Subject: Solar powered six-legged walking robot for a science centre

Hello,

We fit out exhibitions. Our client, a science centre, wants a solar powered six-legged walking robot that looks like a planetary rover. It will walk among visitors, mostly indoors and on the terrace on fine days, where a shower may catch it. It will never be hosed. We expect to order three a year for this client's halls. It is a premium piece: looks and easy repair count for more than price.

It must stay within 1.2 m in length, width and height, and weigh under 25 kg with its load, so that two people can lift it. It carries 1 kg of extra equipment in the body. It has to step over 50 mm cable covers and walk at least 1.5 m a minute on level floors. A visitor may rest a hand on its edge (30 N) without tipping it.

Visitors will see what it sees. We need a pair of cameras at least 0.9 m above the floor, turning 150° each way and tilting 40° up and down. Another camera must look straight down at the floor just ahead, with room for a 0.1 kg instrument beside it. When it is not in use, that one must not stick out in front.

It should run 1.5 hours without sun, at a mean draw of no more than 60 W, and gain at least 40 W in full sun. The site has 24 V DC chargers with 5.5 x 2.1 mm plugs, service laptops with USB-C, and radio links at 868 MHz and 5.8 GHz.

If power fails, it must stay standing, and afterwards carry on without being lifted onto a stand. We need a red latching stop button on top, and a separate action to restart. A technician must reach the electronics while it stands on its feet.

Regards,
Exhibition engineering

The designer's answer:

**What one foot has to carry**

The robot walks on alternate tripods: one middle foot on one side, two corner feet on the other. With the middle foot 483 mm from the centre line and the corner feet at 423 mm, the middle foot takes 423/(423 + 483) = 47 % of the weight. At the 25 kg limit that is 114 N, and this sizes the legs.

The second case is a foot that sticks and is dragged sideways. At a friction of 0.6 that is 69 N, acting 273 mm from the hip's upright axis, or 19 N m.

**Legs that stand without power**

One choice is a geared motor in each joint. The lifting joint would need 114 N x 0.273 m = 31 N m, plus a brake to stand through a power cut. The other is to brace each leg with linear screws, and I take that. A slim thigh, 275 mm between pins, joins the hip to an upright shank that is 320 mm from knee to unloaded sole. A lift actuator runs from the top of the hip to the knee. Two stride actuators run in a V from under the hip to a collar on the shank: together they lean the shank, against each other they swing the leg.

The lift actuator pivots 186 mm above the thigh's pin and is 348 mm long when standing. It needs 114 x 348/186 = 213 N. The dragged foot asks 19 N m/(2 x 0.069 m) = 138 N of each stride actuator.

A ball screw would save power but runs back under load, so eighteen brakes would be needed. A Tr8 x 1.5 trapezoidal screw has a lead angle of about 4°, below its friction angle of about 11° at a coefficient of 0.2, and so locks itself.

**One actuator, eighteen times**

A 22 mm gearmotor gives 0.12 N m at 1,900 rpm. It lies above the screw and drives it through 19 and 37 teeth. With 95 % in the gears and 24 % in the screw, the thrust is 0.12 x 37/19 x 0.95 x 0.24 x 2π/0.0015 = 223 N. I rate it at 220 N, 290 N peak and 23 mm/s. All have a 100 mm stroke; only the push rod differs, giving shortest lengths of 235 mm for stride and 270 mm for lift.

Two flanged ball bearings take the thrust in a milled plate. A polymer nut pushes a 15 mm aluminium tube, and an acetal slider stops it turning. The slider carries a magnet along a position strip, so every stroke is known as soon as power returns, and no leg needs homing.

**Hips, knees and feet**

Each hip post is 7075 and turns in two ball bearings, one under the floor and one on the roof. A 10 mm A-frame column ties the two together. The rods end in balls, so the thigh's root alone resists the leg's roll. It has two bushes 20 mm apart on a 6 mm hardened pin, at an estimated 8 MPa when the foot grips at a loaded mass of 20.1 kg, still to be tested.

Thigh and shank are 6061 tubes bonded to machined ends, with key pins to set their angle. The foot slides 10 mm against a light spring and works a Hall switch. The spring gives about 26 N at most, so a standing foot rests on its solid stop.

The corner hips stand 310 mm ahead of and behind the middle ones. A swing of 13° moves a foot 62 mm each way, which leaves at least 186 mm between neighbouring shanks' centre lines. The middle hips stand 60 mm further out, which widens the tripod.

Buffered pins stop the swing at ±16°: the walk's 13° and the 3° that the controller keeps from them. At ±32° neighbouring legs could touch, and if the controller failed, a visitor's hand could be crushed between them. At 16°, with upright shanks, a stride actuator reaches 103 mm from its hip toward the next leg. That leaves 310 - 2 x 103 = 104 mm, and ISO 13854 asks 100 mm for a hand. The 4 mm to spare is gone once stalled actuators press both rubber buffers in by about 0.4 mm; how far they give is to be tested.

Stalled stride actuators against a stop put an estimated 853 N on a hip bearing. An F6800 is rated at 840 N static, so the hips have F6900 bearings, rated at 1,270 N.

**Enough sun on a small walker**

Cells on the body alone would have about 0.20 m², less 0.07 m² for the fittings. At 17 % after losses that is some 22 W, too little. So a deck stands above the body on six posts, 788 mm wide and 829 mm long, with four wings round a centre panel. It holds the equal of 208 cells, about 0.32 m², for some 54 W in full sun. Each cell has a bypass diode, so the mast's shadow costs little more than the cells it covers.

The panels are 0.3 mm aluminium skins on 8 mm foam. A 3 mm 7075 frame carries them, with three folded ribs underneath that take the bending across the posts.

**Mast and boom**

A 36 mm mast puts the cameras at 1,045 mm when the standing feet are pressed in. It turns on two ball bearings and is hollow for the leads. Pan has 0.8 N m and tilt 0.2 N m; both loads are nearly balanced. Pin stops leave ±173° and ±45°.

The downward camera could hang from a fixed bracket, but that would always stick out in front. I use a boom with one hinge, from level to 92°. Tube, head and the 0.1 kg instrument ask less than 1 N m when level; the drive gives 1.8 N m. A clutch slips at 2.4 N m, so a knock puts no more than 1.2 N m on the gearhead. Without power the boom can only sink onto a rubber rest.

**Making three a year**

Three robots pay for no moulds or dies. Plates, covers and ribs are laser-cut, and folded where needed. Loaded joints are milled or turned from bar and plate. Tubes are sawn from stock. Camera housings and the small hoods on the deck are printed in PA12 powder, which allows bosses and curved slots without tooling. At 54 actuators a year, reaming and drilling jigs pay.

Motors, bearings, screws, rod ends, battery, charger, computer, cameras and aerials are bought.

**Power, leads and stopping**

A 12.8 V, 10 Ah lithium iron phosphate battery holds 128 Wh and stands in the middle of the floor. The charger takes the cells and the site's 24 V supply. The service panel carries the charging socket, USB-C, switch, fuse and reset button.

Each leg has its own drive board, with its own fused bus cable from the power board. Each actuator has one lead, with slack at its pivot. Leads enter through floor glands or slit grommets in a closed roof. The stop button drops a relay that cuts the motors, and only the reset button arms it again.

**Assembly and service**

Actuators, thighs, shanks and deck frame are built on the bench. Floor, hip bars, columns, boards and battery come first, then roof and side covers, hip brackets, legs, deck frame and panels. The two end hatches go on last. Their screws face down and outward, so they come off while the robot stands, and neither carries a lead.

**Check against the brief**

- Size: met while it walks with upright shanks, against 1.2 m each way. About 1.01 m wide, 0.98 m long with the boom level, and 1.08 m high with the head tilted. With the body raised fully it is 1.12 m.
- Mass: 19 kg estimated, 20.1 kg loaded; to be weighed.
- Payload: met by calculation. Behind the power board, clear of boards and leads, is room for 80 x 100 x 100 mm. Four clinch nuts take equipment with feet, and a strap through two slots in the floor holds the rest. At 20.1 kg the lift actuator needs 183 N at its longest, against 220 N. At a full 25 kg it would need 227 N there, within the peak but above the rating.
- Cable covers: met up to about 216 mm wide, with 60 mm under the foot over the whole ±13° swing: 70 mm of lift, less the 10 mm that the spring pushes the foot out. The body moves on 123 mm while the foot swings 123 mm, so a cover wider than about 216 mm (246 mm less the 30 mm foot) has to be stepped on, not over. How wide are the halls' covers? If wider, the stride has to be worked out again.
- Speed: a 123 mm step takes 4.0 s, or 1.8 m a minute; to be tested.
- Hand on the edge: tipping met. At the worst deck corner and stride, 30 N x 0.395 m = 11.8 N m, against 186 N x 0.098 m = 18.3 N m with the centre of mass in the middle. Mast and boom move it forward a little, and the payload moves it 12 mm back; up to 35 mm is allowed. The wings' stiffness is to be tested.
- Cameras: met, at 1,045 mm, ±173° and ±45° (asked: 0.9 m, ±150° and ±40°). The boom camera looks straight down when level and folds to 92°, behind the deck's front edge.
- Boom instrument: met. The drive carries 0.1 kg, and a plate of 30 x 28 mm on the printed head, with two holes for M3 screws, holds it beside the camera.
- Running time and draw: missed in continuous walking. A mean of 60 W gives 128/60 = 2.1 hours, but a walking step takes about 12 A, or 154 W. So this holds only if the robot stands still most of the time; walking without a pause, it would run about 0.8 hours. To be tested. For 60 W the controller has to limit walking to (60 - 15)/154 = 29 % of the time, as the electronics may draw 15 W, the 5 V rail's full 3 A; is that enough for the halls?
- Solar gain: 54 W calculated; to be tested.
- Charger: met, with a 5.5 x 2.1 mm socket on the charger's 24 V input.
- Radio links: met for the bands, with a modem for 868 MHz and 5.8 GHz and an aerial for each. Live pictures for visitors are not yet proven: the modem has only a lead to the computer's header, and its data rate has to be worked out. If it is too low, the modem needs a faster link to the computer.
- USB-C: not met yet. The socket leads to one of the computer's host ports, and a laptop is a host too, so a plain cable would not link them. It takes a USB host-to-host bridge cable with USB-C plugs, which the model lacks; the link to a laptop is to be tested.
- Power failure: the screws lock by calculation; to be tested with greased threads.
- Restart, stop button and access: met. The strips give every stroke when power returns, the red latching button stands in the deck's opening, a separate button resets it, and the end hatches bare the boards.
- Shower: to be tested. The roof is closed, but the bay breathes through floor slots and cover seams. The inertial unit in the deck's opening and the boom motor in its slot need hoods, and the charging and USB-C sockets need caps.
- Looks: deck, mast and boom follow a rover; the client has still to judge them.
- Price: not costed.

Weak spots remain. Hall light gives almost no charge. If the controller fails, two neighbouring legs that are stretched out and up can still come within about 70 mm of each other, too little for a hand. An arm asks 120 mm, which even upright shanks do not leave. Hips further apart or a shorter step have to be worked out. The boom cannot reach the ground.

Open points, not yet in the model that follows:

- Room for an arm, and for a hand between stretched legs: no release without it.
- The USB bridge cable, a proven link for live pictures, the controller's walking limit, and the hoods and caps against rain.

design.py (build123d, millimetres) builds the pieces and their assembly, and ends with product, the parts list, where each made piece names the folder of its shop programs. Its other words: bodies: what moves as one, the first standing still; joins: how the copies of a body hold; joints: a tree, each at 0 in the pose drawn; stops: copies that meet at the end of a range; loops: pins that close a linkage; couples: gears, screws, belts and cables; springs: their two ends; cables: drawn only; order: each copy with the way it comes from, and how far; show: about six seconds of the product at work; yearly: how many are made in a year; spec: the ratings, loads, sizes and flows of such a product; drives: what moves each axis; tools: tool points with their payload; balances: it walks, flies, swims or balances. Part 1 of 6:

FILE: design.py
"""Solar powered walking robot: six legs with three screw actuators each, a solar deck, a camera mast and an instrument boom."""

import functools
import math

from build123d import *


# ---- Stance. The boom points to +y. A hip's frame stands on the floor, with x outward.
CORNER_HIP_X, CORNER_HIP_Y, MIDDLE_HIP_X = 150, 310, 210
STEP_HEIGHT = 38
LEGS = {  # hip x, hip y, facing, swing, height of the sole
    "right rear": (CORNER_HIP_X, -CORNER_HIP_Y, 0, -4, 0),
    "right middle": (MIDDLE_HIP_X, 0, 0, 5, STEP_HEIGHT),
    "right front": (CORNER_HIP_X, CORNER_HIP_Y, 0, -8, 0),
    "left rear": (-CORNER_HIP_X, -CORNER_HIP_Y, 180, -3, STEP_HEIGHT),
    "left middle": (-MIDDLE_HIP_X, 0, 180, 3, 0),
    "left front": (-CORNER_HIP_X, CORNER_HIP_Y, 180, -5, STEP_HEIGHT),
}
FLOOR_Z, ROOF_Z, PLATE_T, ROOF_T = 330, 548, 1.5, 1  # underside of the floor, top of the roof, and their thicknesses
THIGH_PIN_Z, LIFT_PIN_Z, STRIDE_PIN_Z = 349, 535, 305
THIGH_LENGTH, SHANK_LENGTH = 275, 320

# ---- Fits and small sizes
LEAD_IN, MOUTH = 0.4, 0.3  # chamfers on spigots, and on the bores that take them
DRILL_POINT = 0.3  # the length of a drill's cone, in diameters
HARD_COAT = 0.03  # the thickness of hard anodising, for which a stem leaves room
BOND_GAP = 0.2  # on the diameter of a bonded spigot
RUNNING = 0.04  # off the diameter of a shaft in a bush
PRESS, K5, M6 = 0.012, 0.005, 0.008  # off the diameter of a bearing's or dowel's seat (N7), and on that of a pressed journal and a hardened pin
CLEAR = {1.6: 1.8, 2: 2.4, 2.5: 2.9, 3: 3.4, 4: 4.5, 5: 5.5}  # clearance holes
PITCH = {1.6: 0.35, 2: 0.4, 2.5: 0.45, 3: 0.5, 4: 0.7, 5: 0.8, 6: 1, 8: 1.25}
BEARINGS = {  # bore, outside, width, over the inner ring, flange, flange thickness
    "F696": (6, 15, 5, 8.9, 17, 1.2),
    "F6900": (10, 22, 6, 13.9, 25, 1.5),
    "6801": (12, 21, 5, 14.9, 0, 0),
    "6804": (20, 32, 7, 23.8, 0, 0),
}
SEATS = {size: outside - PRESS for size, (_, outside, *_) in BEARINGS.items()}
E_CLIPS = {4: (9, 0.7), 8: (16, 1)}  # DIN 6799, by groove: outside, thickness
SPRING_PIN_D, SPRING_PIN_WALLS = 4, {4: 0.8, 8: 1.5}  # ISO 8752, in a drilled hole
KEY_D, KEY_LENGTH, KEY_AT, KEY_PLAY = 3, 6, 5, 0.06  # a pin in a bonded spigot, so far from its shoulder, lies in a notch of the tube and clocks it

# ---- Pivots
PIN_D, PIN_HEAD_D, PIN_HEAD_T, PIN_GROOVE_D, PIN_GROOVE_W, PIN_TAIL = 5, 8, 1.5, 4, 0.8, 1.2
BUSH_D, BUSH_LENGTH, KNEE_BUSH_LENGTH = 7, 10, 5
FORK_GAP, FORK_WIDTH, FORK_R, FORK_END_R = 12.2, 22, 7, 6
END_PLAY = 0.2
HIP_PIN_D, HIP_BUSH_D, HIP_BUSH_LENGTH, HIP_FLANGE_D, HIP_FLANGE_T = 6, 8, 8, 12, 1  # two bushes 20 apart take the leg's roll: 8 MPa at the foot's grip, 21 at the strides' peak

# ---- Actuator. Its frame: origin on the rear pin, z along the screw, x toward the motor.
STROKE, STRIDE_SHORTEST, LIFT_SHORTEST = 100, 235, 270  # the thigh goes from 15 degrees down to 21 up
BOX_H, BOX_W, BOX_WALL, BOX_R = 55, 35, 1, 3
BOX_X = (BOX_H - BOX_W) / 2  # middle of the box, above the screw
CASE_Z, CASE_FLOOR, PLATE_Z, NOSE_Z = 36, 3, 52.8, 197
CASE_TOP_R, GEAR_ROOM = 12.5, 0.5
MODULE, PINION_TEETH, WHEEL_TEETH, GEAR_FACE, BACKLASH = 0.8, 19, 37, 6, 0.08
MOTOR_X = MODULE * (PINION_TEETH + WHEEL_TEETH) / 2
MOTOR_D, MOTOR_LENGTH, MOTOR_PILOT_D, MOTOR_PILOT_H, MOTOR_CIRCLE = 22, 76, 10, 2, 17  # 22 mm planetary gearmotor
MOTOR_SHAFT_D, MOTOR_SHAFT_FLAT, MOTOR_SHAFT_LENGTH = 4, 1.5, 17
MOTOR_HEAD_D, MOTOR_HEAD_DEPTH = 4.2, 3.3
SHIM_D, SHIM_T = 8, 0.2  # between the inner rings; it is picked from 0.2 to 0.5 so that both flanges just seat, and the nut's force passes no ball
BEARING_PLATE_T = 2 * (BEARINGS["F696"][2] - BEARINGS["F696"][5]) + SHIM_T
PLATE_SPIGOT, SPIGOT_PLAY = 5, 0.2
MOTOR_Z = PLATE_Z + BEARING_PLATE_T
BOX_Z = MOTOR_Z - PLATE_SPIGOT
SCREW_D, SCREW_LEAD, SCREW_TIP_Z, JOURNAL_D, JOURNAL_FLAT = 8, 1.5, 190, 6 + K5, 2.5  # Tr8 x 1.5
SCREW_SHOULDER_Z = MOTOR_Z + BEARINGS["F696"][5]
SCREW_COLLAR_D, SCREW_COLLAR, COLLAR_ROOM_D, COLLAR_ROOM = 8.5, 2, 9, 4.5  # a full ring of 24 mm2 bears on the inner ring, and the lead nut is counterbored to pass over it
WHEEL_HUB_D, WHEEL_HUB, SCREW_STUD, NUT_ROOM_D, NUT_ROOM = 8.5, 1.3, 6.4, 11, 1.5
WHEEL_Z = PLATE_Z - BEARINGS["F696"][5] - WHEEL_HUB - GEAR_FACE
PINION_FACE = 7
NUT_Z, NUT_D, NUT_LENGTH, NUT_NOSE, NUT_KEY_D, NUT_KEY_FLATS = 62, 16, 25, 12, 14, 12.5  # at the inner end of the stroke
SLIDER_T, SLIDER_TOP, SLIDER_PLAY = 8, 10, 0.3
STRIP_T, STRIP_W, STRIP_LENGTH, STRIP_END, STRIP_LEAD_D = 2, 12, 120, 194.5, 2.5  # a foil potentiometer with a three-core lead lies on the tube's floor and follows a magnet in the slider
STRIP_X, SLIDER_MAGNET_D, SLIDER_MAGNET_T, SLIDER_PRESS = BOX_WALL - BOX_W / 2, 4, 3, 0.05
SLIDER_NOTCH_X = STRIP_X + STRIP_T + SLIDER_PLAY
ROD_Z = NUT_Z + NUT_LENGTH + SLIDER_T
ROD_D, ROD_BORE, ROD_THREAD, ROD_PITCH, ROD_TAPPED = 15, 11, 12, 1, 15
PLUG_NOSE_D, PLUG_CONE, PLUG_STUD, PLUG_RELIEF_D, PLUG_RELIEF = 10, 8, 14, 10.4, 2
PLUG_FLATS, PLUG_HEXAGON = 13, 5  # for the spanner
EYE_REACH, EYE_D, EYE_W, EYE_SHANK, BALL_D, BALL_W, BALL_NECK_D = 20, 18, 6, 33, 11.1, 12, 7  # M5 rod end, ISO 12240-4; BALL_W is over its two spacers
NOSE_T, NOSE_SPIGOT, NOSE_BOSS_D, NOSE_BOSS, ROD_BUSH_D = 3, 2, 25, 6.5, 17
WIPER_D, WIPER_H, WIPER_GRIP = 21, 3.5, 0.4  # the lip is so much smaller than the rod
WIPER_Z = NOSE_T + NOSE_BOSS - WIPER_H
DRAIN_AT, DRAIN_D, DRAIN_PRESS = (-13, 12), 4, 0.08  # at the actuator's lowest corner; it breathes and drains through a filter
NOSE_POCKET_X, NOSE_POCKET, NOSE_POCKET_R, NOSE_POCKET_FLOOR = 26, (16, 28), 3.5, 1.5
TIES = [(14, 13.3), (14, -13.3)]
TIE_LENGTH, TIE_TAPPED = 160, 12
LEAD_HOLE, LEAD_HOLE_D, LEAD_D, CABLE_BUSH_LENGTH = (32.5, 12.5), 5.5, 4, 8.5  # a lead is drawn through its rubber bush before its contacts go into the plug

# ---- Hip
POST_D, POST_FLATS, POST_FLAT_REACH, POST_SHOULDER_D, POST_SHOULDER, POST_PLAY = 14, 11.6, 11, 12.5, 1, 0.4
POST_PINS = (0, LIFT_PIN_Z - THIGH_PIN_Z)
POST_SEATS = (HIP_PIN_D - PRESS, BUSH_D)  # for the thigh's pin, and the lift actuator's bush
POST_FLAT_SPANS = [(-POST_FLAT_REACH, POST_FLAT_REACH), (POST_PINS[1] - 19, POST_PINS[1] + 9)]
BAR_T, BAR_BOSS_R, BAR_END_R, BAR_WAIST, BAR_TAIL_R = 10, 14, 12, 6, 7
SWIVEL_X, SWIVEL_Y = 10, 80
COLUMN_X, COLUMN_FOOT_Y, TAIL_SCREW_X, TAIL_X = -36, 30, -69, -80
DOWEL_D, DOWEL_LENGTH, DOWEL_Y, DOWEL_PLAY = 4, 16, 10, 0.02
TAIL_DOWEL_PLAY = 0.1  # the dowel at the column places a hip's bar or bracket; the one at the tail only aims it, and its hole takes up the scatter of their distance
SWING_RANGE, SWING_STOP_D, SWING_STOP_LENGTH, SWING_STOP_REACH, SWING_BOSS_R = 16, 8, 45, 38, 7.5  # the solid root of the hip fork meets a buffered pin each way
BUFFER_D = 12  # stalled strides press it with 973 N, which puts 853 N on the post's lower bearing (1270 static)
SWIVEL_STEM_D, SWIVEL_BUSH_D, SWIVEL_BUSH_LENGTH, SWIVEL_FLANGE_D, SWIVEL_FLANGE_T, SWIVEL_BELOW = 10, 12, 7, 18, 1, 8
SWIVEL_BOSS_D, SWIVEL_BOSS_H, SWIVEL_SEAT_D, SWIVEL_PRESS, SWIVEL_WASHER_T = 20, 5.5, 16, 0.04, 1
SWIVEL_GROOVE_D, SWIVEL_GROOVE_W, SWIVEL_TAIL = 8, 1.1, 1.5

# ---- Thigh
THIGH_D, THIGH_WALL = 18, 1.5
FORK_SLOT, FORK_SHOULDER, FORK_SPIGOT, FORK_BORE = 38, 44, 18, 10
HIP_FORK_GAP = POST_FLATS + 2 * (HIP_FLANGE_T + END_PLAY)
HIP_FORK_WIDTH, HIP_FORK_SLOT, HIP_FORK_NECK = HIP_FORK_GAP + 2 * (HIP_BUSH_LENGTH - HIP_FLANGE_T), 34, 42
FORK_BLANK_D, HIP_FORK_BLANK_D, FORK_CONE_Z = 27, 32, 40

# ---- Shank. Its frame: origin on the knee pin, z up.
KNEE_D, KNEE_TOP, KNEE_TOP_R, KNEE_WAIST, KNEE_NECK, KNEE_SPIGOT, KNEE_BORE = 35, 13, 10, -11, -22, 18, 10
KNEE_WIDTH, KNEE_GAP, KNEE_FLOOR, KNEE_POCKET_END, KNEE_POCKET_R = 32.4, 22.6, -15, 13.5, 6.5
SHANK_D, SHANK_WALL, SHANK_END = 22, 1.5, -171
COLLAR_D, COLLAR_H, COLLAR_CHAMFER, LUG_H, LUG_END, LUG_R = 30, 30, 1.5, 16, 8, 3.5
COLLAR_LIP, COLLAR_LIP_BORE = 1.5, 19.5  # the shank tube stands on it
BALL_X, BALL_Y, BALL_ANGLE = -26, 20, 14
BALL_Z = SHANK_END + LUG_H / 2
BALL_TAPPED, SENSOR_TAPPED, SENSOR_X = 10, 7, -24
STOP_PIN_Z, STOP_PIN_HOLE, FOOT_TRAVEL = -148, 4.1, 10
SLEEVE_LENGTH, SLEEVE_FLANGE, SLEEVE_SEAT, SLEEVE_PRESS, GUIDE_PLAY = 72, 3, 19.2, 0.05, 0.1  # the press takes up half of the plunger's play
PLUNGER_D, PLUNGER_WALL, PLUNGER_TOP, SLOT_W = 16, 2, -95, 4.4
SPRING_D, SPRING_WIRE, SPRING_COILS, SPRING_FREE = 17, 1.6, 9, 58  # 6 to 26 N, so a standing foot lies on its stop
SPRING_FITTED = KNEE_NECK - KNEE_SPIGOT - PLUNGER_TOP
MAGNET_D, MAGNET_T, MAGNET_FACE, MAGNET_Z = 6, 3, 7.3, -162.5  # level with the switch when the foot is in
FOOT_D, FOOT_H, FOOT_SOLE, FOOT_BORE = 30, 20, 7, 15.5
PLUNGER_END, SLOT_Z = FOOT_SOLE - SHANK_LENGTH, STOP_PIN_Z - FOOT_TRAVEL / 2
SENSOR_T, SENSOR_LEAD_X, FOOT_LEAD_D = 5, -6, 2.5
SHANK_LEAD_X, SHANK_TIES_Z = -(SHANK_D + FOOT_LEAD_D) / 2 - 0.1, (-95, -70)  # where the foot switch's lead is tied to the shank
KNEE_LOOP = ((-37, -50), (-37, -31), (-22, -23))  # x and z of that lead's loop under the thigh, its slack for the knee's whole range

# ---- Body
END_X, END_Y, WAIST_X = 128, 323, 188  # corners, inside the covers
SIDE_ANGLE = math.degrees(math.atan2(WAIST_X - END_X, END_Y))
SIDE_LENGTH = math.hypot(WAIST_X - END_X, END_Y)
PLATE_INSET = 1.2
COVER_T, COVER_BEND_R, COVER_FLANGE, COVER_SCREW_IN, COVER_RETURN, COVER_LAP, COVER_END_GAP = 0.5, 1, 13, 7.5, 56, 8, 1.5
SIDE_FLANGE, END_FLANGE, FLANGE_SCREW_IN = (-118, 34), (-55, 55), 13  # where a flange starts and ends, along its cover
SIDE_WEB_H, END_WEB_H = 210, 214  # an end cover draws off between the flanges of the hip bearings
COLUMN_T, COLUMN_LEG, COLUMN_BLOCK, COLUMN_TAPPED, COLUMN_DOWEL, EAR_H, EAR_TAPPED = 10, 6, 17, 11, 6, 12, 6
WINDOW_X, WINDOW_Z, WINDOW_W, WINDOW_H, PANEL_RIM, PANEL_T = 32, 486, 136, 70, 10, 2
PANEL_TABS, PANEL_TAB_W, PANEL_TAB, PANEL_SCREW_IN, PANEL_BEND_R = (-60, 18), 20, 28, 21, 2  # it hangs from the roof by two tabs
PANEL_PARTS = {"Master switch": (-34, -14, 22), "Data socket": (-4, -6, 12), "Power lamp": (26, 20, 10), "Charging socket": (24, -16, 8), "Fuse holder": (50, -8, 12)}  # x, z from the window's middle; thread
PANEL_PARTS["Reset button"] = (-4, 20, 12)
GLAND_X, GLAND_Y, GLAND_THREAD, GLAND_CIRCLE = -64, 30, 25, 6  # from a hip, toward its drive board
LEAD_TIE_X, LEAD_TIE_Z = COLUMN_X - (COLUMN_T + LEAD_D) / 2 - 0.1, 468  # where a lift actuator's lead is tied to its column
ROOF_HOLE_D, LIFT_LEAD_AT = 20, (-66, 50)  # a plug passes the hole, and a slit grommet shuts it round the lead
DECK_GROMMET_LEADS, DECK_GROMMET_LEAD_D, DECK_GROMMET_CIRCLE = 5, 3, 12

# ---- Electrics on the floor
BATTERY_L, BATTERY_W, BATTERY_H, BATTERY_PLAY = 151, 65, 94, 0.1
STRAP_T, STRAP_W, STRAP_FOOT, STRAP_TAB, STRAP_BEND_R = 1, 24, 16, 16, 1
PAD_L, PAD_T, PAD_SQUEEZED = 120, 3, 2
STRAP_H, STRAP_SCREW_X = BATTERY_H + PAD_SQUEEZED, BATTERY_L / 2 + 10
BOARD_T, BOARD_CORNER_R, STANDOFF, CLINCH_D = 1.6, 3, 10, 4.2  # self-clinching standoffs and M3 nuts take the same hole
CLINCH_NUT_SIZES = {3: (CLINCH_D, 6.3, 1.5), 5: (6.4, 8.7, 2)}  # hole, outside, height
DRIVE_BOARD, POWER_BOARD, BOARD_HOLE_IN = (92, 60), (130, 84), 4.5
DRIVE_BOARDS = [(78, -200, -90), (112, -92, -90), (78, 200, -90), (-78, -200, 90), (-112, -92, 90), (-78, 200, 90), (0, 200, 90)]  # x, y, turn: the six legs, then mast and boom
POWER_BOARD_AT = (0, -125, 90)
DRIVE_PLUGS = {"J1": ("Ten-way plug", -26, 22), "J2": ("Ten-way plug", 0, 22), "J3": ("Ten-way plug", 26, 22), "J4": ("Three-way plug", 29, -23), "J5": ("Bus plug", -26, -21)}
POWER_PLUGS = {"J1": ("Bus plug", -2, -33), "J2": ("Bus plug", 21, -33), "J3": ("Bus plug", 44, -33), "J4": ("Bus plug", -2, 33), "J5": ("Bus plug", 21, 33), "J6": ("Bus plug", 44, 33), "J7": ("Bus plug", 52, 0),
               "J8": ("Battery plug", -52, 14), "J9": ("Ten-way plug", -24, -33), "J10": ("Three-way plug", -46, -36), "J11": ("Six-way plug", -24, 33)}
BATTERY_PIN_PITCH, BATTERY_PIN_D = 7.2, 4.5  # XT60
PLUGS = {"Six-way plug": (12.6, 7.4, 17), "Three-way plug": (9.9, 5.8, 9.8), "Bus plug": (15.6, 7.4, 17), "Ten-way plug": (18.6, 7.4, 17), "Battery plug": (15.8, 8.2, 22)}  # Micro-Fit but for a JST XH and an XT60, mated
COMPUTER_AT, COMPUTER_SIZE, COMPUTER_HOLES = (-72, 92, 0), (85, 56), [(x - 39, y - 24.5) for x in (0, 58) for y in (0, 49)]  # Raspberry Pi holes
HEADER_SOCKETS, HEADER_H = [(11 - 7 * k, 20) for k in range(7)], 15
MODULES = {"Solar charger": (80, 50, 22), "Junction box": (72, 32, 16), "Radio modem": (60, 40, 16), "Inertial unit": (44, 44, 34)}  # length, width, height
MODULE_EAR, MODULE_EAR_T = 6, 2
CHARGER_AT, JUNCTION_AT, JUNCTION_SOCKETS, JUNCTION_SOCKET_H = (74, 92, 0), (0, 272, 0), [11 * (k - 2.5) for k in range(6)], 7
FUSE_X, FUSE_SIZE, FUSE_LEADS = 36, (34, 14, 12), 22  # on the strap, beside the plus terminal
PAYLOAD_AT, PAYLOAD_NUTS, PAYLOAD_STRAP = (0, -250), (30, 35), (80, 20, 1.5)  # behind the power board; its nuts' distances from there, and its strap's length inside, width and thickness

# ---- Deck
DECK_POST, POST_TAPPED, POST_STUD, FRAME_T, SKIN_T, CORE_T = 50, 12, 30, 3, 0.3, 8
FRAME_Z = ROOF_Z + BAR_T + DECK_POST
FRAME_TOP = FRAME_Z + FRAME_T
DECK_TOP = FRAME_TOP + CORE_T + 2 * SKIN_T
DECK_WAIST, DECK_END, WING_ANGLE, WING_SLIT, WING_W, WING_LENGTH = 250, 385, 12, 6, 136, 394
OPENING_X, OPENING_REAR, OPENING_FRONT, SLOT_X = 110, -203, 112, 64
CELL_W, HALF_CELL_W, CELL_L, CELL_CORNER, CELL_T, CELL_PITCH, ROW_PITCH = 38, 18, 41, 4, 0.6, 43, 44
DIODE_L, DIODE_W = 1.5, 3
WING_ROWS = [WING_SLIT + WING_W / 2 + k * ROW_PITCH for k in (-1, 0, 1)]
WING_SCREWS = [(305, WING_ROWS[1] - ROW_PITCH / 2), (305, WING_ROWS[1] + ROW_PITCH / 2), (-9, WING_ROWS[1] + ROW_PITCH / 2)]  # along the slit, out from it
REAR_CELLS, FRONT_CELLS, WING_CELLS = -DECK_END + 5 + 2 * CELL_PITCH, DECK_END - 9 - 3 * CELL_PITCH, WING_LENGTH - 3 - 4.5 * CELL_PITCH  # the middles of these strings
HALF_ROW = (CELL_W - HALF_CELL_W) / 2
DECK_LEAD_D, DECK_WIRE_D, WIRE_SLOT = 4, 1.6, 5  # wires leave the cells by bushed holes, and lie in slots of the core
WIRE_BUSH_BORE, WIRE_BUSH_D, WIRE_BUSH_T = 3.2, 12, 1  # bonded under the top skin
SOLAR_SOCKET, SOLAR_SOCKET_X, SOLAR_SPIGOT, SOLAR_LEAD_D = (20, 10, 10), 4, 2.5, 3
CLIP_W, CLIP_T, CLIP_REACH = 8, 1.2, 6.5
CENTRE_SCREWS = [(side * 3.5 * ROW_PITCH, cells * CELL_PITCH) for side in (1, -1) for cells in (-7.5, 0.5, 7.5)]  # where the cut corners of four cells meet
SPACER_D, POST_HEAD_ROOM = 8, 11
RIB_T, RIB_BEND_R, RIB_W, RIB_H, RIB_TIP_H, RIB_POST_HOLE = 1.5, 1.5, 24, 22, 9, 10.4  # channels under the frame, across each pair of posts
END_RIB, WAIST_RIB = (CORNER_HIP_X + COLUMN_X, 225, (45, 130, 212)), (MIDDLE_HIP_X + COLUMN_X, 325, (80, 190, 312))  # from the middle to the post, the tip and the screws
RIB_NOTCH = (-62, -2, -5)  # in the waist rib, under the pan motor: from x, to x, from y

# ---- Fittings on the deck frame
MAST_Y, PAN_MOTOR_ANGLE, PAN_MOTOR_TURN = 55, -122, -51
FITTINGS = {"Stop button": (78, -168, 22), "Whip aerial": (-55, -60, 10), "Dish aerial": (48, 42, 10), "Gas sensor": (-90, -88, 10), "Dust sensor": (-88, -30, 10), "Sun sensor": (46, 370, 10)}  # x, y, thread
RADIO_AT, INERTIAL_AT = (-42, -156, 0), (14, -80, 0)
HOOD_L, HOOD_W, HOOD_H, HOOD_WALL, HOOD_FINS, HOOD_FIN_H, HOOD_LUG = 104, 76, 30, 2, 7, 7, 6
FRAME_LEAD_HOLES = [(RADIO_AT[0] + 39.5, RADIO_AT[1] + 25), (INERTIAL_AT[0], INERTIAL_AT[1] + 34), (-34, 252), (30, 268)]
FRAME_LEAD_D = 20  # a motor's plug passes these holes
DECK_GROMMETS = {"right": (96, -24), "left": (-96, -24), "mast": (0, MAST_Y), "front": (0, 235)}  # in the roof
WING_CLIP, RAIL_CLIP_X, PROBE_CLIP_Y = (142, 24), 114, -190  # where leads are clipped under the frame
FINE_PITCH = {8: 1, 10: 0.75, 12: 1, 22: 1.5, 25: 1.5}
PANEL_NUTS = {8: (13, 4), 10: (16, 5), 12: (15, 3), 22: (27, 5)}  # across flats, height
PROBE_AT = (190, WING_SLIT + WING_W)  # on the left rear wing

# ---- Mast and head
PAN, HEAD_Z = 21, 1055
MAST_FOOT_D, MAST_FOOT_H, MAST_FLANGE_D, MAST_FLANGE_T, MAST_REGISTER_D, MAST_FOOT_BORE, MAST_CIRCLE = 40, 68, 62, 4, 38, 29, 52
MAST_SCREWS = [PAN_MOTOR_ANGLE + 45 + 90 * k for k in range(4)]
PAN_TEETH, PAN_FACE, PAN_HUB, PAN_HUB_D, PAN_WINDOWS, PAN_WINDOW_D, PAN_WINDOW_R = 96, 4, 4, 23.5, 6, 18, 24
PAN_STOP_R, PAN_STOP_ANGLE, PAN_STOP_LENGTH = 33, 30, 6  # a pin in the wheel meets one in the deck frame
PAN_RANGE, TILT_RANGE, TILT_STOP_LENGTH = 180 - 2 * math.degrees(math.asin(SPRING_PIN_D / 2 / PAN_STOP_R)), 45, 16  # each way
SLOW_TEETH = 24  # the pinion of pan and boom
PAN_CENTRES = MODULE * (PAN_TEETH + SLOW_TEETH) / 2
SPINDLE_BORE, SPINDLE_FLAT, RING_GROOVE_D, RING_GROOVE_W = 14, 8.5, 19, 1.3  # DIN 471 for a 20 shaft
MAST_D, MAST_WALL, MAST_Z, MAST_SECTION, MAST_TOP_SECTION = 36, 1, 682, 116, 76
COUPLER_BAND, COUPLER_SPIGOT, COUPLER_BORE = 4, 12, 30
COUPLERS_Z = [MAST_Z + MAST_SECTION, MAST_Z + 2 * MAST_SECTION + COUPLER_BAND, MAST_Z + 2 * (MAST_SECTION + COUPLER_BAND) + MAST_TOP_SECTION]
PAN_CAN_D, PAN_CAN_H, PAN_CAN_LUG, PAN_CAN_BULGE = 29, 80, 21, 16
BARREL_D, BARREL_WALL, BARREL_HALF, NECK_D = 46, 2, 24, 40
CAP_T, CAP_FLANGE, CAP_LIP, CAP_SCREW_Y, CAP_LEAD, CAP_LEAD_D = 6, 1.5, 1, 17.5, (-9.5, 12.5), 6.5
CAP_FACE = BARREL_HALF + CAP_FLANGE
TILT_MODULE, TILT_PINION_TEETH, TILT_WHEEL_TEETH, TILT_FACE = 0.5, 18, 40, 3.5
TILT_CENTRES = TILT_MODULE * (TILT_PINION_TEETH + TILT_WHEEL_TEETH) / 2
TILT_MOTOR_SCREWS, TILT_MOTOR_BOSS, TILT_MOTOR_SHAFT, TILT_MOTOR_FLAT, TILT_HEAD_D, TILT_HEAD_DEPTH = 9, 4, 3, 1, 3.3, 3  # N20 face
TILT_SHAFT_D, TILT_END_D, TILT_FLAT, TILT_SHOULDER, TILT_END, TILT_TAPPED, TILT_PLAY = 14, 10, 3.5, 26, 39.5, 11, 0.5
TILT_FIT, POD_WASHER_T = 0.02, 1.5  # off the shaft's ends and flats, which key the wheel and the pods
POD_SKIRT, POD_FLOOR, POD_FLOOR_T, POD_HUB_END, POD_HUB_D = 26.5, 32, 5, 43, 16
LONG_POD_D, LONG_POD_END, SHORT_POD_D, SHORT_POD_END, SHORT_POD_WAIST, POD_MOUTH = 56, 104, 61, 95, 56, 52
LID_SPIGOT, LID_SCREW_R, LONG_LID, SHORT_LID = 2, 22.5, 4, 11
CAMERA_D, CAMERA_L, CAMERA_BEZEL_D, CAMERA_FROM_MAST, CAMERA_FRONT = 20, 34, 24, 66, 33
SOCKET, THIN_LEAD_D = (6, 3, 2.5), 2.5  # JST SH, whose plug passes a 6.5 hole
PRINT_PLAY, TAPPING_PILOT, TAPPING_LENGTH = 0.3, 1.7, 13

# ---- Boom. Its frame: origin on the pivot, z along the boom.
BOOM_D, BOOM_WALL, BOOM_TUBE_END, BOOM_SLOT_Z, BOOM_SLOT = 22, 1, 305, 84, (34, 7)
REST_Y, REST_D, REST_H = 317, 20, 15  # the level boom lies on it
BOOM_Y, BOOM_Z, BOOM_PITCH = 212, FRAME_TOP + REST_H + BOOM_D / 2, 47
BOOM_RANGE, BOOM_STOP_Z, BOOM_STOP_LENGTH = 92, 16, 20  # the hub's back meets a pin
HUB_R, HUB_W, HUB_SHOULDER, HUB_SPIGOT, HUB_SET_Y, HUB_KEY_FLOOR = 14, 24, 22, 16, 6, 4
STUB_D, STUB_FLAT, STUB_FLAT_LENGTH, STUB_START, STUB_END = 8, 3, 20, -19, 48  # from the boom's middle
BOOM_BUSH_LENGTH, BOOM_BUSH_FLANGE_D, BOOM_BUSH_FLANGE_T = 6, 12, 1
BOOM_FORK, BOOM_BRACKET_T, BOOM_EAR, BOOM_SCREW_Y = HUB_W + 2 * (BOOM_BUSH_FLANGE_T + END_PLAY), 10, 7, 20
BOOM_TEETH, BOOM_FACE, MOTOR_POCKET_D, MOTOR_SUNK = 48, 5, 22.5, 5
BOOM_CENTRES = MODULE * (BOOM_TEETH + SLOW_TEETH) / 2
CLUTCH_Z, CLUTCH_D, CLUTCH_BORE, CLUTCH_FLANGE, LINING_T, CLUTCH_PLATE_T = 24.5, 20, 8.2, 2, 1, 3
DISC_T, DISC_FREE, DISC_FITTED = 0.7, 1.35, 1  # 465 N on two linings with a friction of 0.35: the wheel slips at 2.4 N m
BOOM_WHEEL_Z = CLUTCH_Z + CLUTCH_FLANGE + LINING_T
CLUTCH_PLATE_Z = BOOM_WHEEL_Z + BOOM_FACE + LINING_T
DISC_Z = CLUTCH_PLATE_Z + CLUTCH_PLATE_T
STUB_THREAD_Z = DISC_Z - 1
GUARD_R, GUARD_DEPTH = 23, 28
TURRET_Y, TURRET_Z, TURRET_D, TURRET_W, TURRET_WALL, TURRET_FACE = 12, 332, 40, 44, 3, -30
LAMP_Y, LAMP_FACE, LAMP_POD_D, LAMP_POD_L, STALK_X = 74, -13, 22, 28, 8
MOUNT_T, MOUNT_L, MOUNT_W, MOUNT_PITCH = 4, 30, 28, 18  # the instrument's plate, beside the camera, and the distance of its two holes
MOUNT_Y = TURRET_Y - (TURRET_W + MOUNT_L) / 2


def sin(degrees):
    return math.sin(math.radians(degrees))


def cos(degrees):
    return math.cos(math.radians(degrees))


FLIP = Rot(180, 0, 0)
ALONG_Y = Rot(-90, 0, 0)  # turns z into +y
ON_FLOOR = (Align.CENTER, Align.CENTER, Align.MIN)
HANGING = (Align.CENTER, Align.CENTER, Align.MAX)


def half_section(*points):
    """A sketch to revolve about z, through (radius, z); a third number rounds that corner."""
    with BuildSketch(Plane.XZ) as section:
        with BuildLine():
            Polyline(*[p[:2] for p in points], close=True)
        make_face()
        for r, z, radius in (p for p in points if len(p) == 3):
            fillet(section.vertices().sort_by_distance((r, z, 0))[0], radius)
    return section.sketch


def rounded_polygon(*points):
    """A sketch through (x, y); a third number rounds that corner."""
    with BuildSketch() as outline:
        with BuildLine():
            Polyline(*[p[:2] for p in points], close=True)
        make_face()
        for x, y, radius in (p for p in points if len(p) == 3):
            fillet(outline.vertices().sort_by_distance((x, y, 0))[0], radius)
    return outline.sketch


def link_outline(a, b):
    """Two circles (x, y, radius) and what lies between their tangents."""
    (ax, ay, ar), (bx, by, br) = a, b
    along = math.degrees(math.atan2(by - ay, bx - ax))
    side = math.degrees(math.acos((ar - br) / math.hypot(bx - ax, by - ay)))
    on_a, on_b = (lambda t: (ax + ar * cos(t), ay + ar * sin(t))), (lambda t: (bx + br * cos(t), by + br * sin(t)))
    with BuildSketch() as outline:
        with BuildLine():
            ThreePointArc(on_a(along + side), on_a(along + 180), on_a(along - side))
            Line(on_a(along - side), on_b(along - side))
            ThreePointArc(on_b(along - side), on_b(along), on_b(along + side))
            Line(on_b(along + side), on_a(along + side))
        make_face()
    return outline.sketch


def flatted_circle(d, flat):
    """A shaft's section with one flat, toward +x."""
    with BuildSketch() as section:
        Circle(d / 2)
        with Locations((flat, 0)):
            Rectangle(d, d, align=(Align.MIN, Align.CENTER), mode=Mode.SUBTRACT)
    return section.sketch


def gear_outline(module, teeth):
    """Involute teeth of 20 degrees, the first on +x."""
    pitch_r = module * teeth / 2
    base_r, tip_r, root_r = pitch_r * cos(20), pitch_r + module, pitch_r - 1.25 * module
    involute = lambda r: math.degrees(math.sqrt(max(r / base_r, 1) ** 2 - 1) - math.acos(min(base_r / r, 1)))
    half = lambda r: 90 / teeth - math.degrees(BACKLASH / 2 / pitch_r) + involute(pitch_r) - involute(r)
    polar = lambda r, angle: (r * cos(angle), r * sin(angle))
    with BuildLine(mode=Mode.PRIVATE) as tooth:
        for side in (-1, 1):
            ThreePointArc(*[polar(r, side * half(r)) for r in (max(root_r, base_r), pitch_r, tip_r)])
            if root_r < base_r:
                Line(polar(root_r, side * half(root_r)), polar(base_r, side * half(base_r)))
        Line(polar(tip_r, -half(tip_r)), polar(tip_r, half(tip_r)))
        Line(polar(root_r, half(root_r)), polar(root_r, 360 / teeth - half(root_r)))
    with BuildSketch() as outline:
        make_face([edge.rotate(Axis.Z, 360 * k / teeth) for k in range(teeth) for edge in tooth.edges()])
    return outline.sketch


@functools.cache
def seat(d, length):
    """The room of a bore along z, centred, with a lead-in at each mouth."""
    r, end = d / 2, length / 2
    with BuildPart(mode=Mode.PRIVATE) as room:
        revolve(half_section((0, -end - 1), (r + MOUTH + 1, -end - 1), (r, MOUTH - end), (r, end - MOUTH), (r + MOUTH + 1, end + 1), (0, end + 1)))
    return room.part


def blind_hole(d, depth):
    """The room of a hole under z = 0 that ends in the drill's point."""
    with BuildPart(mode=Mode.PRIVATE) as room:
        revolve(half_section((0, 0), (d / 2, 0), (d / 2, -depth), (0, -depth - DRILL_POINT * d)))
    return room.part


def key_seat(z, floor=0):
    """The room of a key pin's hole, from -x down to that radius."""
    return Pos(-MAST_D, 0, z) * Rot(0, -90, 0) * blind_hole(KEY_D - PRESS, MAST_D - floor)


def key_notches(*ends, play=KEY_PLAY):
    """The notches for the key pins at these ends of a tube, seen along x."""
    with BuildSketch(Plane.YZ) as notches:
        with Locations(*[(0, z) for z in ends]):
            SlotCenterToCenter(2 * KEY_AT + 1, KEY_D + play, rotation=90)
    return notches.sketch


def make_keyed_tube(d, wall, length):
    with BuildPart() as tube:
        Cylinder(d / 2, length, align=ON_FLOOR)
        Hole(d / 2 - wall)
        extrude(key_notches(0, length), amount=-d, mode=Mode.SUBTRACT)
    return tube.part


def four_corners(x, y):
    return [(a * x, b * y) for a in (1, -1) for b in (1, -1)]


def at(x, y, turn, z=0):
    return Pos(x, y, z) * Rot(0, 0, turn)


def point(place, x=0, y=0, z=0):
    return (place * Pos(x, y, z)).position


def way(place, x=0, y=0, z=0):
    return (point(place, x, y, z) - place.position).normalized()


def tapped(d, start, end, pitch=None, male=False):
    return {"male": male, "d": d, "pitch": pitch or PITCH[d], "from": list(start), "to": list(end)}


# ================================================================ Standard parts


def make_cap_screw(d, length):
    """ISO 4762."""
    head_d, key = {1.6: (3, 1.5), 2: (3.8, 1.5), 2.5: (4.5, 2), 3: (5.5, 2.5), 4: (7, 3), 5: (8.5, 4)}[d]
    with BuildPart() as screw:
        Cylinder(head_d / 2, d, align=ON_FLOOR)
        Cylinder(d / 2, length, align=HANGING)
        with BuildSketch(Plane.XY.offset(d)):
            RegularPolygon(key / 2, 6, major_radius=False)
        extrude(amount=-0.55 * d, mode=Mode.SUBTRACT)
    return screw.part


def make_button_screw(d, length):
    """ISO 7380."""
    head_d, head_h, key = {3: (5.7, 1.65, 2), 4: (7.6, 2.2, 2.5), 5: (9.5, 2.75, 3)}[d]
    with BuildPart() as screw:
        revolve(half_section((0, -length), (d / 2, -length), (d / 2, 0), (head_d / 2, 0), (head_d / 2, 0.3 * head_h), (0.26 * head_d, head_h), (0, head_h)))
        with BuildSketch(Plane.XY.offset(head_h)):
            RegularPolygon(key / 2, 6, major_radius=False)
        extrude(amount=-0.65 * head_h, mode=Mode.SUBTRACT)
    return screw.part


def make_set_screw(d, length):
    """ISO 4026."""
    with BuildPart() as screw:
        revolve(half_section((0, -length), (0.38 * d, -length), (d / 2, 0.12 * d - length), (d / 2, 0), (0, 0)))
        with BuildSketch():
            RegularPolygon(d / 4, 6, major_radius=False)
        extrude(amount=-d / 2, mode=Mode.SUBTRACT)
    return screw.part


def make_nut(d, flats, height):
    with BuildPart() as nut:
        with BuildSketch():
            RegularPolygon(flats / 2, 6, major_radius=False)
            Circle(d / 2, mode=Mode.SUBTRACT)
        extrude(amount=height)
    return nut.part


def make_lock_nut(d):
    """ISO 7040."""
    flats, hexagon, height = {5: (8, 4.7, 6.2), 8: (13, 6.8, 9.2)}[d]
    with BuildPart() as nut:
        add(make_nut(d, flats, hexagon))
        Cylinder(0.47 * flats, height, align=ON_FLOOR)
        Hole(d / 2)
    return nut.part


def make_pin(d, length, align=ON_FLOOR):
    """A threaded rod or a disc magnet."""
    with BuildPart() as pin:
        Cylinder(d / 2, length, align=align)
    return pin.part


def make_dowel(d, length):
    """ISO 2338."""
    with BuildPart() as dowel:
        Cylinder(d / 2, length, align=ON_FLOOR)
        chamfer(dowel.edges().filter_by(GeomType.CIRCLE), d / 10)
    return dowel.part


def make_disc_spring():
    """Drawn at its free height, with its rim on z = 0."""
    rise = DISC_FREE - DISC_T
    with BuildPart() as spring:
        revolve(half_section((CLUTCH_BORE / 2, rise), (CLUTCH_D / 2, 0), (CLUTCH_D / 2, DISC_T), (CLUTCH_BORE / 2, DISC_FREE)))
    return spring.part


def make_e_clip(groove):
    """DIN 6799, open toward +x."""
    outside, thickness = E_CLIPS[groove]
    with BuildPart() as clip:
        with BuildSketch():
            Circle(outside / 2)
            Circle(groove / 2, mode=Mode.SUBTRACT)
            Rectangle(outside, 0.83 * groove, align=(Align.MIN, Align.CENTER), mode=Mode.SUBTRACT)
        extrude(amount=thickness)
    return clip.part


def make_bush(bore, outside, length, flange_d=0, flange_t=0):
    """A plain bush or ring on z = 0; its flange is at that end. Bought bushes are drawn as they lie in their seats, without the oversize they are sold with"""
    with BuildPart() as bush:
        Cylinder(outside / 2, length, align=ON_FLOOR)
        if flange_d:
            Cylinder(flange_d / 2, flange_t, align=ON_FLOOR)
        Hole(bore / 2)
    return bush.part


def make_spring_pin(length, d=SPRING_PIN_D):
    """ISO 8752 on z = 0, drawn as it lies in its hole and without its slit"""
    return make_bush(d - 2 * SPRING_PIN_WALLS[d], d + 0.04, length)


def make_inner_ring(size):
    """A bearing is drawn as two rings, without balls, cage and seals"""
    bore, _, width, over_inner, _, _ = BEARINGS[size]
    return make_bush(bore, over_inner, width)


def make_outer_ring(size):
    _, outside, width, over_inner, flange_d, flange_t = BEARINGS[size]
    return make_bush(over_inner + 0.2, outside, width, flange_d, flange_t)


def make_gearmotor():
    """Planetary head, motor and encoder. The flange is z = 0 and the shaft points to -z."""
    r = MOTOR_D / 2
    with BuildPart() as motor:
        revolve(half_section((MOTOR_SHAFT_D / 2 + 0.02, -MOTOR_PILOT_H), (MOTOR_PILOT_D / 2 - 0.01, -MOTOR_PILOT_H), (MOTOR_PILOT_D / 2 - 0.01, 0), (r, 0), (r, MOTOR_LENGTH - 9), (r - 1, MOTOR_LENGTH - 9),
                             (r - 1, MOTOR_LENGTH), (0, MOTOR_LENGTH), (0, 8.05), (MOTOR_SHAFT_D / 2 + 0.02, 8.05)))
        with Locations(*[(0, side * MOTOR_CIRCLE / 2) for side in (1, -1)]):
            Cylinder(1, 6, align=ON_FLOOR, mode=Mode.SUBTRACT)
        extrude(Pos(0, 0, MOTOR_LENGTH - 8) * link_outline((0, 0, 4), (LEAD_HOLE[0] - MOTOR_X, LEAD_HOLE[1], 2.6)), amount=7, dir=(0, 0, 1))
    return motor.part


def make_gearmotor_shaft():
    with BuildPart() as shaft:
        with BuildSketch(Plane.XY.offset(8)):
            Circle(MOTOR_SHAFT_D / 2)
        extrude(amount=-8 - MOTOR_PILOT_H - 2)
        extrude(Pos(0, 0, -MOTOR_PILOT_H - 2) * flatted_circle(MOTOR_SHAFT_D, MOTOR_SHAFT_FLAT), amount=MOTOR_PILOT_H + 2 - MOTOR_SHAFT_LENGTH)
    return shaft.part


def make_tapping_screw():
    """Pan head 2.2 for plastics."""
    with BuildPart() as screw:
        revolve(half_section((0, -TAPPING_LENGTH), (1.1, 1.8 - TAPPING_LENGTH), (1.1, 0), (2.1, 0), (2.1, 1.1), (1.4, 1.8), (0, 1.8)))
        with Locations((0, 0, 1.8)):
            Box(2, 0.5, 1, align=HANGING, mode=Mode.SUBTRACT)
            Box(0.5, 2, 1, align=HANGING, mode=Mode.SUBTRACT)
    return screw.part


def make_tilt_motor():
    """12 mm gear motor with encoder. The face is z = 0 and the shaft points to +z."""
    with BuildPart() as motor:
        Box(10, 12, 9, align=HANGING)
        with BuildSketch():
            Circle(5.95)
            Rectangle(10, 12, mode=Mode.INTERSECT)
        extrude(amount=-33)
        Cylinder(TILT_MOTOR_BOSS / 2 - 0.01, 0.7, align=ON_FLOOR)
        with Locations((0, 0, -5)):
            Cylinder(TILT_MOTOR_SHAFT / 2 + 0.02, 6, align=ON_FLOOR, mode=Mode.SUBTRACT)
        with Locations(*[(0, side * TILT_MOTOR_SCREWS / 2) for side in (1, -1)]):
            Cylinder(0.8, 3, align=HANGING, mode=Mode.SUBTRACT)
    return motor.part


def make_tilt_motor_shaft():
    with BuildPart() as shaft:
        with Locations((0, 0, 2)):
            Cylinder(TILT_MOTOR_SHAFT / 2, 6.95, align=HANGING)
        extrude(Pos(0, 0, 2) * flatted_circle(TILT_MOTOR_SHAFT, TILT_MOTOR_FLAT), amount=8)
    return shaft.part


def make_circlip():
    """DIN 471 for a 20 shaft."""
    with BuildPart() as ring:
        with BuildSketch():
            Circle(12)
            with Locations((11.5, 0)):
                RectangleRounded(4, 9, 1.5)
            Circle(RING_GROOVE_D / 2, mode=Mode.SUBTRACT)
            Rectangle(20, 1.5, align=(Align.MIN, Align.CENTER), mode=Mode.SUBTRACT)
        extrude(amount=1.2)
    return ring.part


def make_deck_post():
    """Hexagon spacer M5 x 50, tapped at both ends."""
    with BuildPart() as post:
        with BuildSketch():
            RegularPolygon(4, 6, major_radius=False)
        extrude(amount=DECK_POST)
        with Locations(Pos(0, 0, DECK_POST), FLIP):
            Cylinder(2.5, POST_TAPPED, align=HANGING, mode=Mode.SUBTRACT)
    return post.part


def make_clinch_nut(d):
    """Self-clinching nut; its shank points to -z."""
    hole, outside, height = CLINCH_NUT_SIZES[d]
    with BuildPart() as nut:
        Cylinder(outside / 2, height, align=ON_FLOOR)
        Cylinder(hole / 2, 0.9, align=HANGING)
        Hole(d / 2)
    return nut.part


def make_gland():
    """Its thread points to -z. Body, cap and rubber insert are one piece"""
    r = GLAND_THREAD / 2
    with BuildPart() as gland:
        revolve(half_section((r - 2.5, -8), (r, -8), (r, 19), (r + 1.5, 19), (r + 1.5, 26, 5), (0, 26), (0, 16), (r - 2.5, 16)))
        with BuildSketch(Plane.XY, Plane.XY.offset(9)):
            RegularPolygon(r + 2, 6, major_radius=False)
            Circle(r - 1, mode=Mode.SUBTRACT)
        extrude(amount=6)
        with PolarLocations(GLAND_CIRCLE / 2, 3):
            Hole(LEAD_D / 2 + 0.05)
    return gland.part


def make_cable_tie():
    """Round a column's upright leg, and a lead that lies toward -x."""
    length = COLUMN_T + LEAD_D + 0.2
    with BuildPart() as tie:
        with Locations(((COLUMN_T - length) / 2, 0)):
            Box(length + 2, COLUMN_LEG + 2, 2.5)
            fillet(tie.edges().filter_by(Axis.Z), 1)
            Box(length, COLUMN_LEG, 2.5, mode=Mode.SUBTRACT)
        with Locations((0, COLUMN_LEG / 2 + 2.5)):
            Box(4.5, 4, 4.5)
    return tie.part


def make_shank_tie():
    """Round the shank and the foot switch's lead."""
    loop = lambda grown: link_outline((0, 0, SHANK_D / 2 + grown), (SHANK_LEAD_X, 0, FOOT_LEAD_D / 2 + 0.1 + grown))
    with BuildPart() as tie:
        extrude(loop(1), amount=1.25, both=True)
        with Locations((0, SHANK_D / 2 + 2.5)):
            Box(4.5, 4, 4.5)
        extrude(loop(0), amount=2.5, both=True, mode=Mode.SUBTRACT)
    return tie.part


CLIP_R = SOLAR_LEAD_D / 2 + CLIP_T


def make_cable_clip():
    """A P-clip that hangs under z = 0. Its lead runs along x, and its screw stands toward -y."""
    with BuildPart() as clip:
        with BuildSketch(Plane.YZ):
            with Locations((0, -CLIP_R)):
                Circle(CLIP_R)
            Rectangle(CLIP_REACH + CLIP_W / 2, CLIP_T, align=Align.MAX)
            with Locations((0, -CLIP_R)):
                Circle(SOLAR_LEAD_D / 2, mode=Mode.SUBTRACT)
        extrude(amount=CLIP_W / 2, both=True)
        with Locations((0, -CLIP_REACH)):
            Hole(CLEAR[3] / 2)
    return clip.part


def make_rubber_foot(d, height):
    """Self-adhesive; it hangs from z = 0."""
    with BuildPart() as foot:
        Cone(0.42 * d, d / 2, height, align=HANGING)
    return foot.part


def grommet_section(hole, sheet, bore):
    """z = 0 is the sheet's underside."""
    r, lip, barb = hole / 2, hole / 2 + 2, hole / 2 + 1
    return half_section((bore / 2, -2), (r - 0.5, -2), (barb, -0.5), (barb, 0), (r, 0), (r, sheet), (lip, sheet), (lip, sheet + 2, 1), (bore / 2, sheet + 2))


def make_grommet(hole, sheet, bore):
    with BuildPart() as grommet:
        revolve(grommet_section(hole, sheet, bore))
    return grommet.part


def make_deck_grommet():
    """Its holes are drawn as the leads stretch them, and without their slits"""
    with BuildPart() as grommet:
        revolve(grommet_section(ROOF_HOLE_D, ROOF_T, 0))
        with PolarLocations(DECK_GROMMET_CIRCLE / 2, DECK_GROMMET_LEADS):
            Hole(DECK_GROMMET_LEAD_D / 2)
    return grommet.part


def make_cable_bush(hole, bore):
    """z = 0 is under its flange. A rubber one is drawn as its lead stretches it. The ribs that grip its hole are not drawn"""
    r = hole / 2
    with BuildPart() as bush:
        revolve(half_section((bore / 2, -CABLE_BUSH_LENGTH), (r, -CABLE_BUSH_LENGTH), (r, 0), (r + 0.75, 0), (r + 0.75, 0.8), (bore / 2, 0.8)))
    return bush.part


def make_rod_wiper():
    """Its lip faces +z, and is drawn as sold, smaller than the rod."""
    heel, lip = ROD_D / 2 + 0.5, (ROD_D - WIPER_GRIP) / 2
    with BuildPart() as wiper:
        revolve(half_section((heel, 0), (WIPER_D / 2, 0), (WIPER_D / 2, WIPER_H), (heel + 1, WIPER_H), (heel + 1, 2), (lip + 0.8, WIPER_H), (lip, WIPER_H - 0.4), (heel, 1.2)))
    return wiper.part


def make_position_strip():
    """In the actuator's frame.."""
    with BuildPart() as strip:
        with Locations((STRIP_X, 0, STRIP_END)):
            Box(STRIP_T, STRIP_W, STRIP_LENGTH, align=(Align.MIN, Align.CENTER, Align.MAX))
    return strip.part


def make_solar_socket():
    """Bonded under a panel, on z = 0, with its tags in the core; its lead leaves toward +x. Socket and plug are one piece"""
    with BuildPart() as socket:
        with Locations((SOLAR_SOCKET_X, 0, 0)):
            Box(*SOLAR_SOCKET, align=HANGING)
        fillet(socket.edges().filter_by(Axis.Z), 1.5)
        Cylinder((DECK_LEAD_D - BOND_GAP) / 2, SOLAR_SPIGOT, align=ON_FLOOR)
    return socket.part


def make_battery_fuse():
    """A blade fuse under its cap, between two leads."""
    length, width, height = FUSE_SIZE
    with BuildPart() as holder:
        Box(length, width, height, align=ON_FLOOR)
        Box(FUSE_LEADS - 6, width - 4, height + 6, align=ON_FLOOR)
        fillet(holder.edges().filter_by(Axis.Z), 2)
    return holder.part


def make_panel_part(thread, behind, *front):
    """A round unit for one hole: its outline in front of the panel, and its threaded barrel behind."""
    with BuildPart() as unit:
        revolve(half_section((0, -behind), (thread / 2, -behind), (thread / 2, 0), *front))
    return unit.part

def make_stop_button():
    return make_panel_part(22, 38, (22, 0), (22, 3), (15, 5), (15, 20), (11, 20), (11, 26), (22, 26), (22, 40, 9), (0, 42))


def make_master_switch():
    with BuildPart() as switch:
        add(make_panel_part(22, 34, (17, 0), (17, 8, 2), (0, 8)))
        with BuildSketch(Plane.XY.offset(8)):
            SlotOverall(30, 8, rotation=90)
        extrude(amount=11)
    return switch.part


def make_data_socket():
    with BuildPart() as socket:
        add(make_panel_part(12, 20, (9, 0), (9, 6, 1), (0, 6)))
        with Locations((0, 0, 6)):
            Box(3.2, 9, 5, align=HANGING, mode=Mode.SUBTRACT)
    return socket.part


def make_power_lamp():
    return make_panel_part(10, 18, (8, 0), (8, 9, 6), (0, 9))


def make_reset_button():
    return make_panel_part(12, 20, (7, 0), (7, 1.5), (4.5, 1.5), (4.5, 2.5, 0.5), (0, 2.5))


def make_charging_socket():
    with BuildPart() as socket:
        revolve(half_section((0, -13), (3.25, -13), (3.25, -8), (4, -8), (4, 0), (5, 0), (5, 2), (2.9, 2), (2.9, -7), (1, -7), (1, 0), (0, 0)))
    return socket.part


def make_fuse_holder():
    return make_panel_part(12, 40, (8.5, 0), (8.5, 3), (7, 3), (7, 13, 1.5), (0, 13))


def make_whip_aerial():
    return make_panel_part(10, 12, (16, 0), (16, 26), (6, 50), (5, 125), (2.5, 130), (2, 242), (0, 242))


def make_gas_sensor():
    return make_panel_part(10, 12, (17, 0), (17, 14), (13, 14), (13, 20), (17, 20), (17, 26), (13, 26), (13, 32), (17, 32), (17, 38), (8, 46), (0, 46))


def make_dust_sensor():
    return make_panel_part(10, 12, (18, 0), (18, 24, 3), (7, 24), (7, 32), (13, 32), (13, 37, 2), (0, 37))


def make_sun_sensor():
    return make_panel_part(10, 12, (14, 0), (14, 30, 2), (8, 30), (8, 46, 7), (0, 46))


def make_dish_aerial():
    """On its own pedestal; it looks along +x."""
    height = 80
    with BuildPart() as dish:
        add(make_panel_part(10, 12, (12, 0), (12, 6), (6, 10), (6, height + 6, 3), (0, height + 6)))
        revolve(Plane((0, 0, height), x_dir=(0, 1, 0), z_dir=(1, 0, 0)) * half_section((0, 0), (10, 4), (29, 11), (32, 11), (32, 17), (28, 17), (28, 14), (10, 8), (2.5, 8), (2.5, 20), (0, 20)), Axis((0, 0, height), (1, 0, 0)))
    return dish.part


def make_air_probe():
    """Its pad is bonded under a wing, on z = 0; the probe points to +x."""
    with BuildPart() as probe:
        with Locations((-4, 0, 0)):
            Box(30, 16, 12, align=(Align.MAX, Align.CENTER, Align.MAX))
        with Locations(Pos(-6, 0, -6) * Rot(0, 90, 0)):
            Cylinder(5, 62, align=ON_FLOOR)
        with Locations((51, 0, -6)):
            Cylinder(4, 24, align=HANGING)
    return probe.part


def make_camera():
    """Bullet camera; z = 0 is under its bezel, and it looks along +z."""
    back = SOCKET[2] - CAMERA_L
    with BuildPart() as camera:
        revolve(half_section((0, back), (CAMERA_D / 2, back), (CAMERA_D / 2, 0), (CAMERA_BEZEL_D / 2, 0), (CAMERA_BEZEL_D / 2, 4), (9, 4), (6, 1), (0, 2.5)))
        with Locations((0, 0, back)):
            Box(*SOCKET, align=HANGING)
    return camera.part


def make_boom_lamp():
    with BuildPart() as lamp:
        revolve(half_section((0, -8), (7, -8), (7, 0), (LAMP_POD_D / 2, 0), (LAMP_POD_D / 2, 8, 3), (0, 9)))
    return lamp.part


def module_holes(name):
    return [(side * (MODULES[name][0] / 2 + MODULE_EAR), 0) for side in (1, -1)]


def make_module(name):
    """A boxed unit with two ears."""
    length, width, height = MODULES[name]
    with BuildPart() as module:
        with BuildSketch():
            RectangleRounded(length, width, 3)
        extrude(amount=height)
        chamfer(module.faces().sort_by(Axis.Z)[-1].edges(), 1.5)
        with BuildSketch():
            SlotCenterToCenter(length + 2 * MODULE_EAR, 10)
        extrude(amount=MODULE_EAR_T)
        with Locations(*module_holes(name)):
            Hole(CLEAR[3] / 2)
    return module.part


def make_junction_box():
    """With a keyed two-pole socket and its plug for each chain of cells."""
    with BuildPart() as box:
        add(make_module("Junction box"))
        with Locations(*[(x, 0, MODULES["Junction box"][2]) for x in JUNCTION_SOCKETS]):
            Box(7.5, 9, JUNCTION_SOCKET_H, align=ON_FLOOR)
    return box.part


TERMINALS = [(62, side * 22) for side in (-1, 1)]  # plus, minus


def make_battery():
    with BuildPart() as battery:
        Box(BATTERY_L, BATTERY_W, BATTERY_H, align=ON_FLOOR)
        fillet(battery.edges(), 2.5)
        with Locations(*[(x, y, BATTERY_H) for x, y in TERMINALS]):
            Box(6.4, 4, 7, align=ON_FLOOR)
    return battery.part


def make_battery_pad():
    """Drawn at its free thickness."""
    with BuildPart() as pad:
        Box(PAD_L, STRAP_W - 4, PAD_T, align=HANGING)
    return pad.part


def make_payload_strap():
    """Hook-and-loop strap, drawn as one turn round the floor between its slots, without its load."""
    length, width, thickness = PAYLOAD_STRAP
    with BuildPart() as strap:
        Box(length + 2 * thickness, width, PLATE_T + 2 * thickness)
        Box(length, width, PLATE_T, mode=Mode.SUBTRACT)
    return strap.part


def make_computer():
    """A board on its header carries a keyed socket for each lead."""
    with BuildPart() as computer:
        with BuildSketch():
            RectangleRounded(*COMPUTER_SIZE, 3)
            with Locations(*COMPUTER_HOLES):
                Circle(1.35, mode=Mode.SUBTRACT)
        extrude(amount=BOARD_T)
        with Locations(*[(35, y, BOARD_T) for y in (-19, -1, 17.5)]):
            Box(18, 14.5, 15, align=ON_FLOOR)
        with Locations((-10, 24.5, BOARD_T)):
            Box(50, 5, 8.5, align=ON_FLOOR)
        with Locations((-10, 20, BOARD_T + 8.5)):
            Box(50, 16, BOARD_T, align=ON_FLOOR)
        with Locations(*[(x, y, BOARD_T + HEADER_H) for x, y in HEADER_SOCKETS]):
            Box(5, 14, 5, align=HANGING)
        with Locations((-13, 4, BOARD_T)):
            Box(15, 15, 7, align=ON_FLOOR)
    return computer.part


def make_plug(name):
    """A keyed plug and its socket as one piece; only the socket is soldered to the board"""
    length, width, height = PLUGS[name]
    with BuildPart() as plug:
        Box(length, width, 0.7 * height, align=ON_FLOOR)
        Box(length - 1.6, width - 1.6, height, align=ON_FLOOR)
        with Locations((0, width / 2 - 0.8, 0)):
            Box(3, 1.6, height, align=ON_FLOOR)
    return plug.part


# ================================================================ Actuator


def box_outline(inset=0):
    """The actuator's section, or what lies so far inside it."""
    with BuildSketch() as outline:
        with Locations((BOX_X, 0)):
            RectangleRounded(BOX_H - 2 * inset, BOX_W - 2 * inset, BOX_R - inset)
    return outline.sketch


def gear_case_outline():
    with BuildSketch() as outline:
        add(link_outline((0, 0, BOX_W / 2), (MOTOR_X, 0, CASE_TOP_R)))
        for x, y in TIES:
            with Locations((x, y)):
                Circle(BOX_W / 2 - abs(y))
        fillet([v for v in outline.vertices() if abs(v.X - TIES[0][0]) < 5], 4.5)
    return outline.sketch


def gear_room_outline():
    with BuildSketch() as outline:
        Circle(MODULE * (WHEEL_TEETH / 2 + 1) + GEAR_ROOM)
        with Locations((MOTOR_X, 0)):
            Circle(MODULE * (PINION_TEETH / 2 + 1) + GEAR_ROOM)
        fillet([v for v in outline.vertices() if abs(v.Y) > 1], 1)
    return outline.sketch
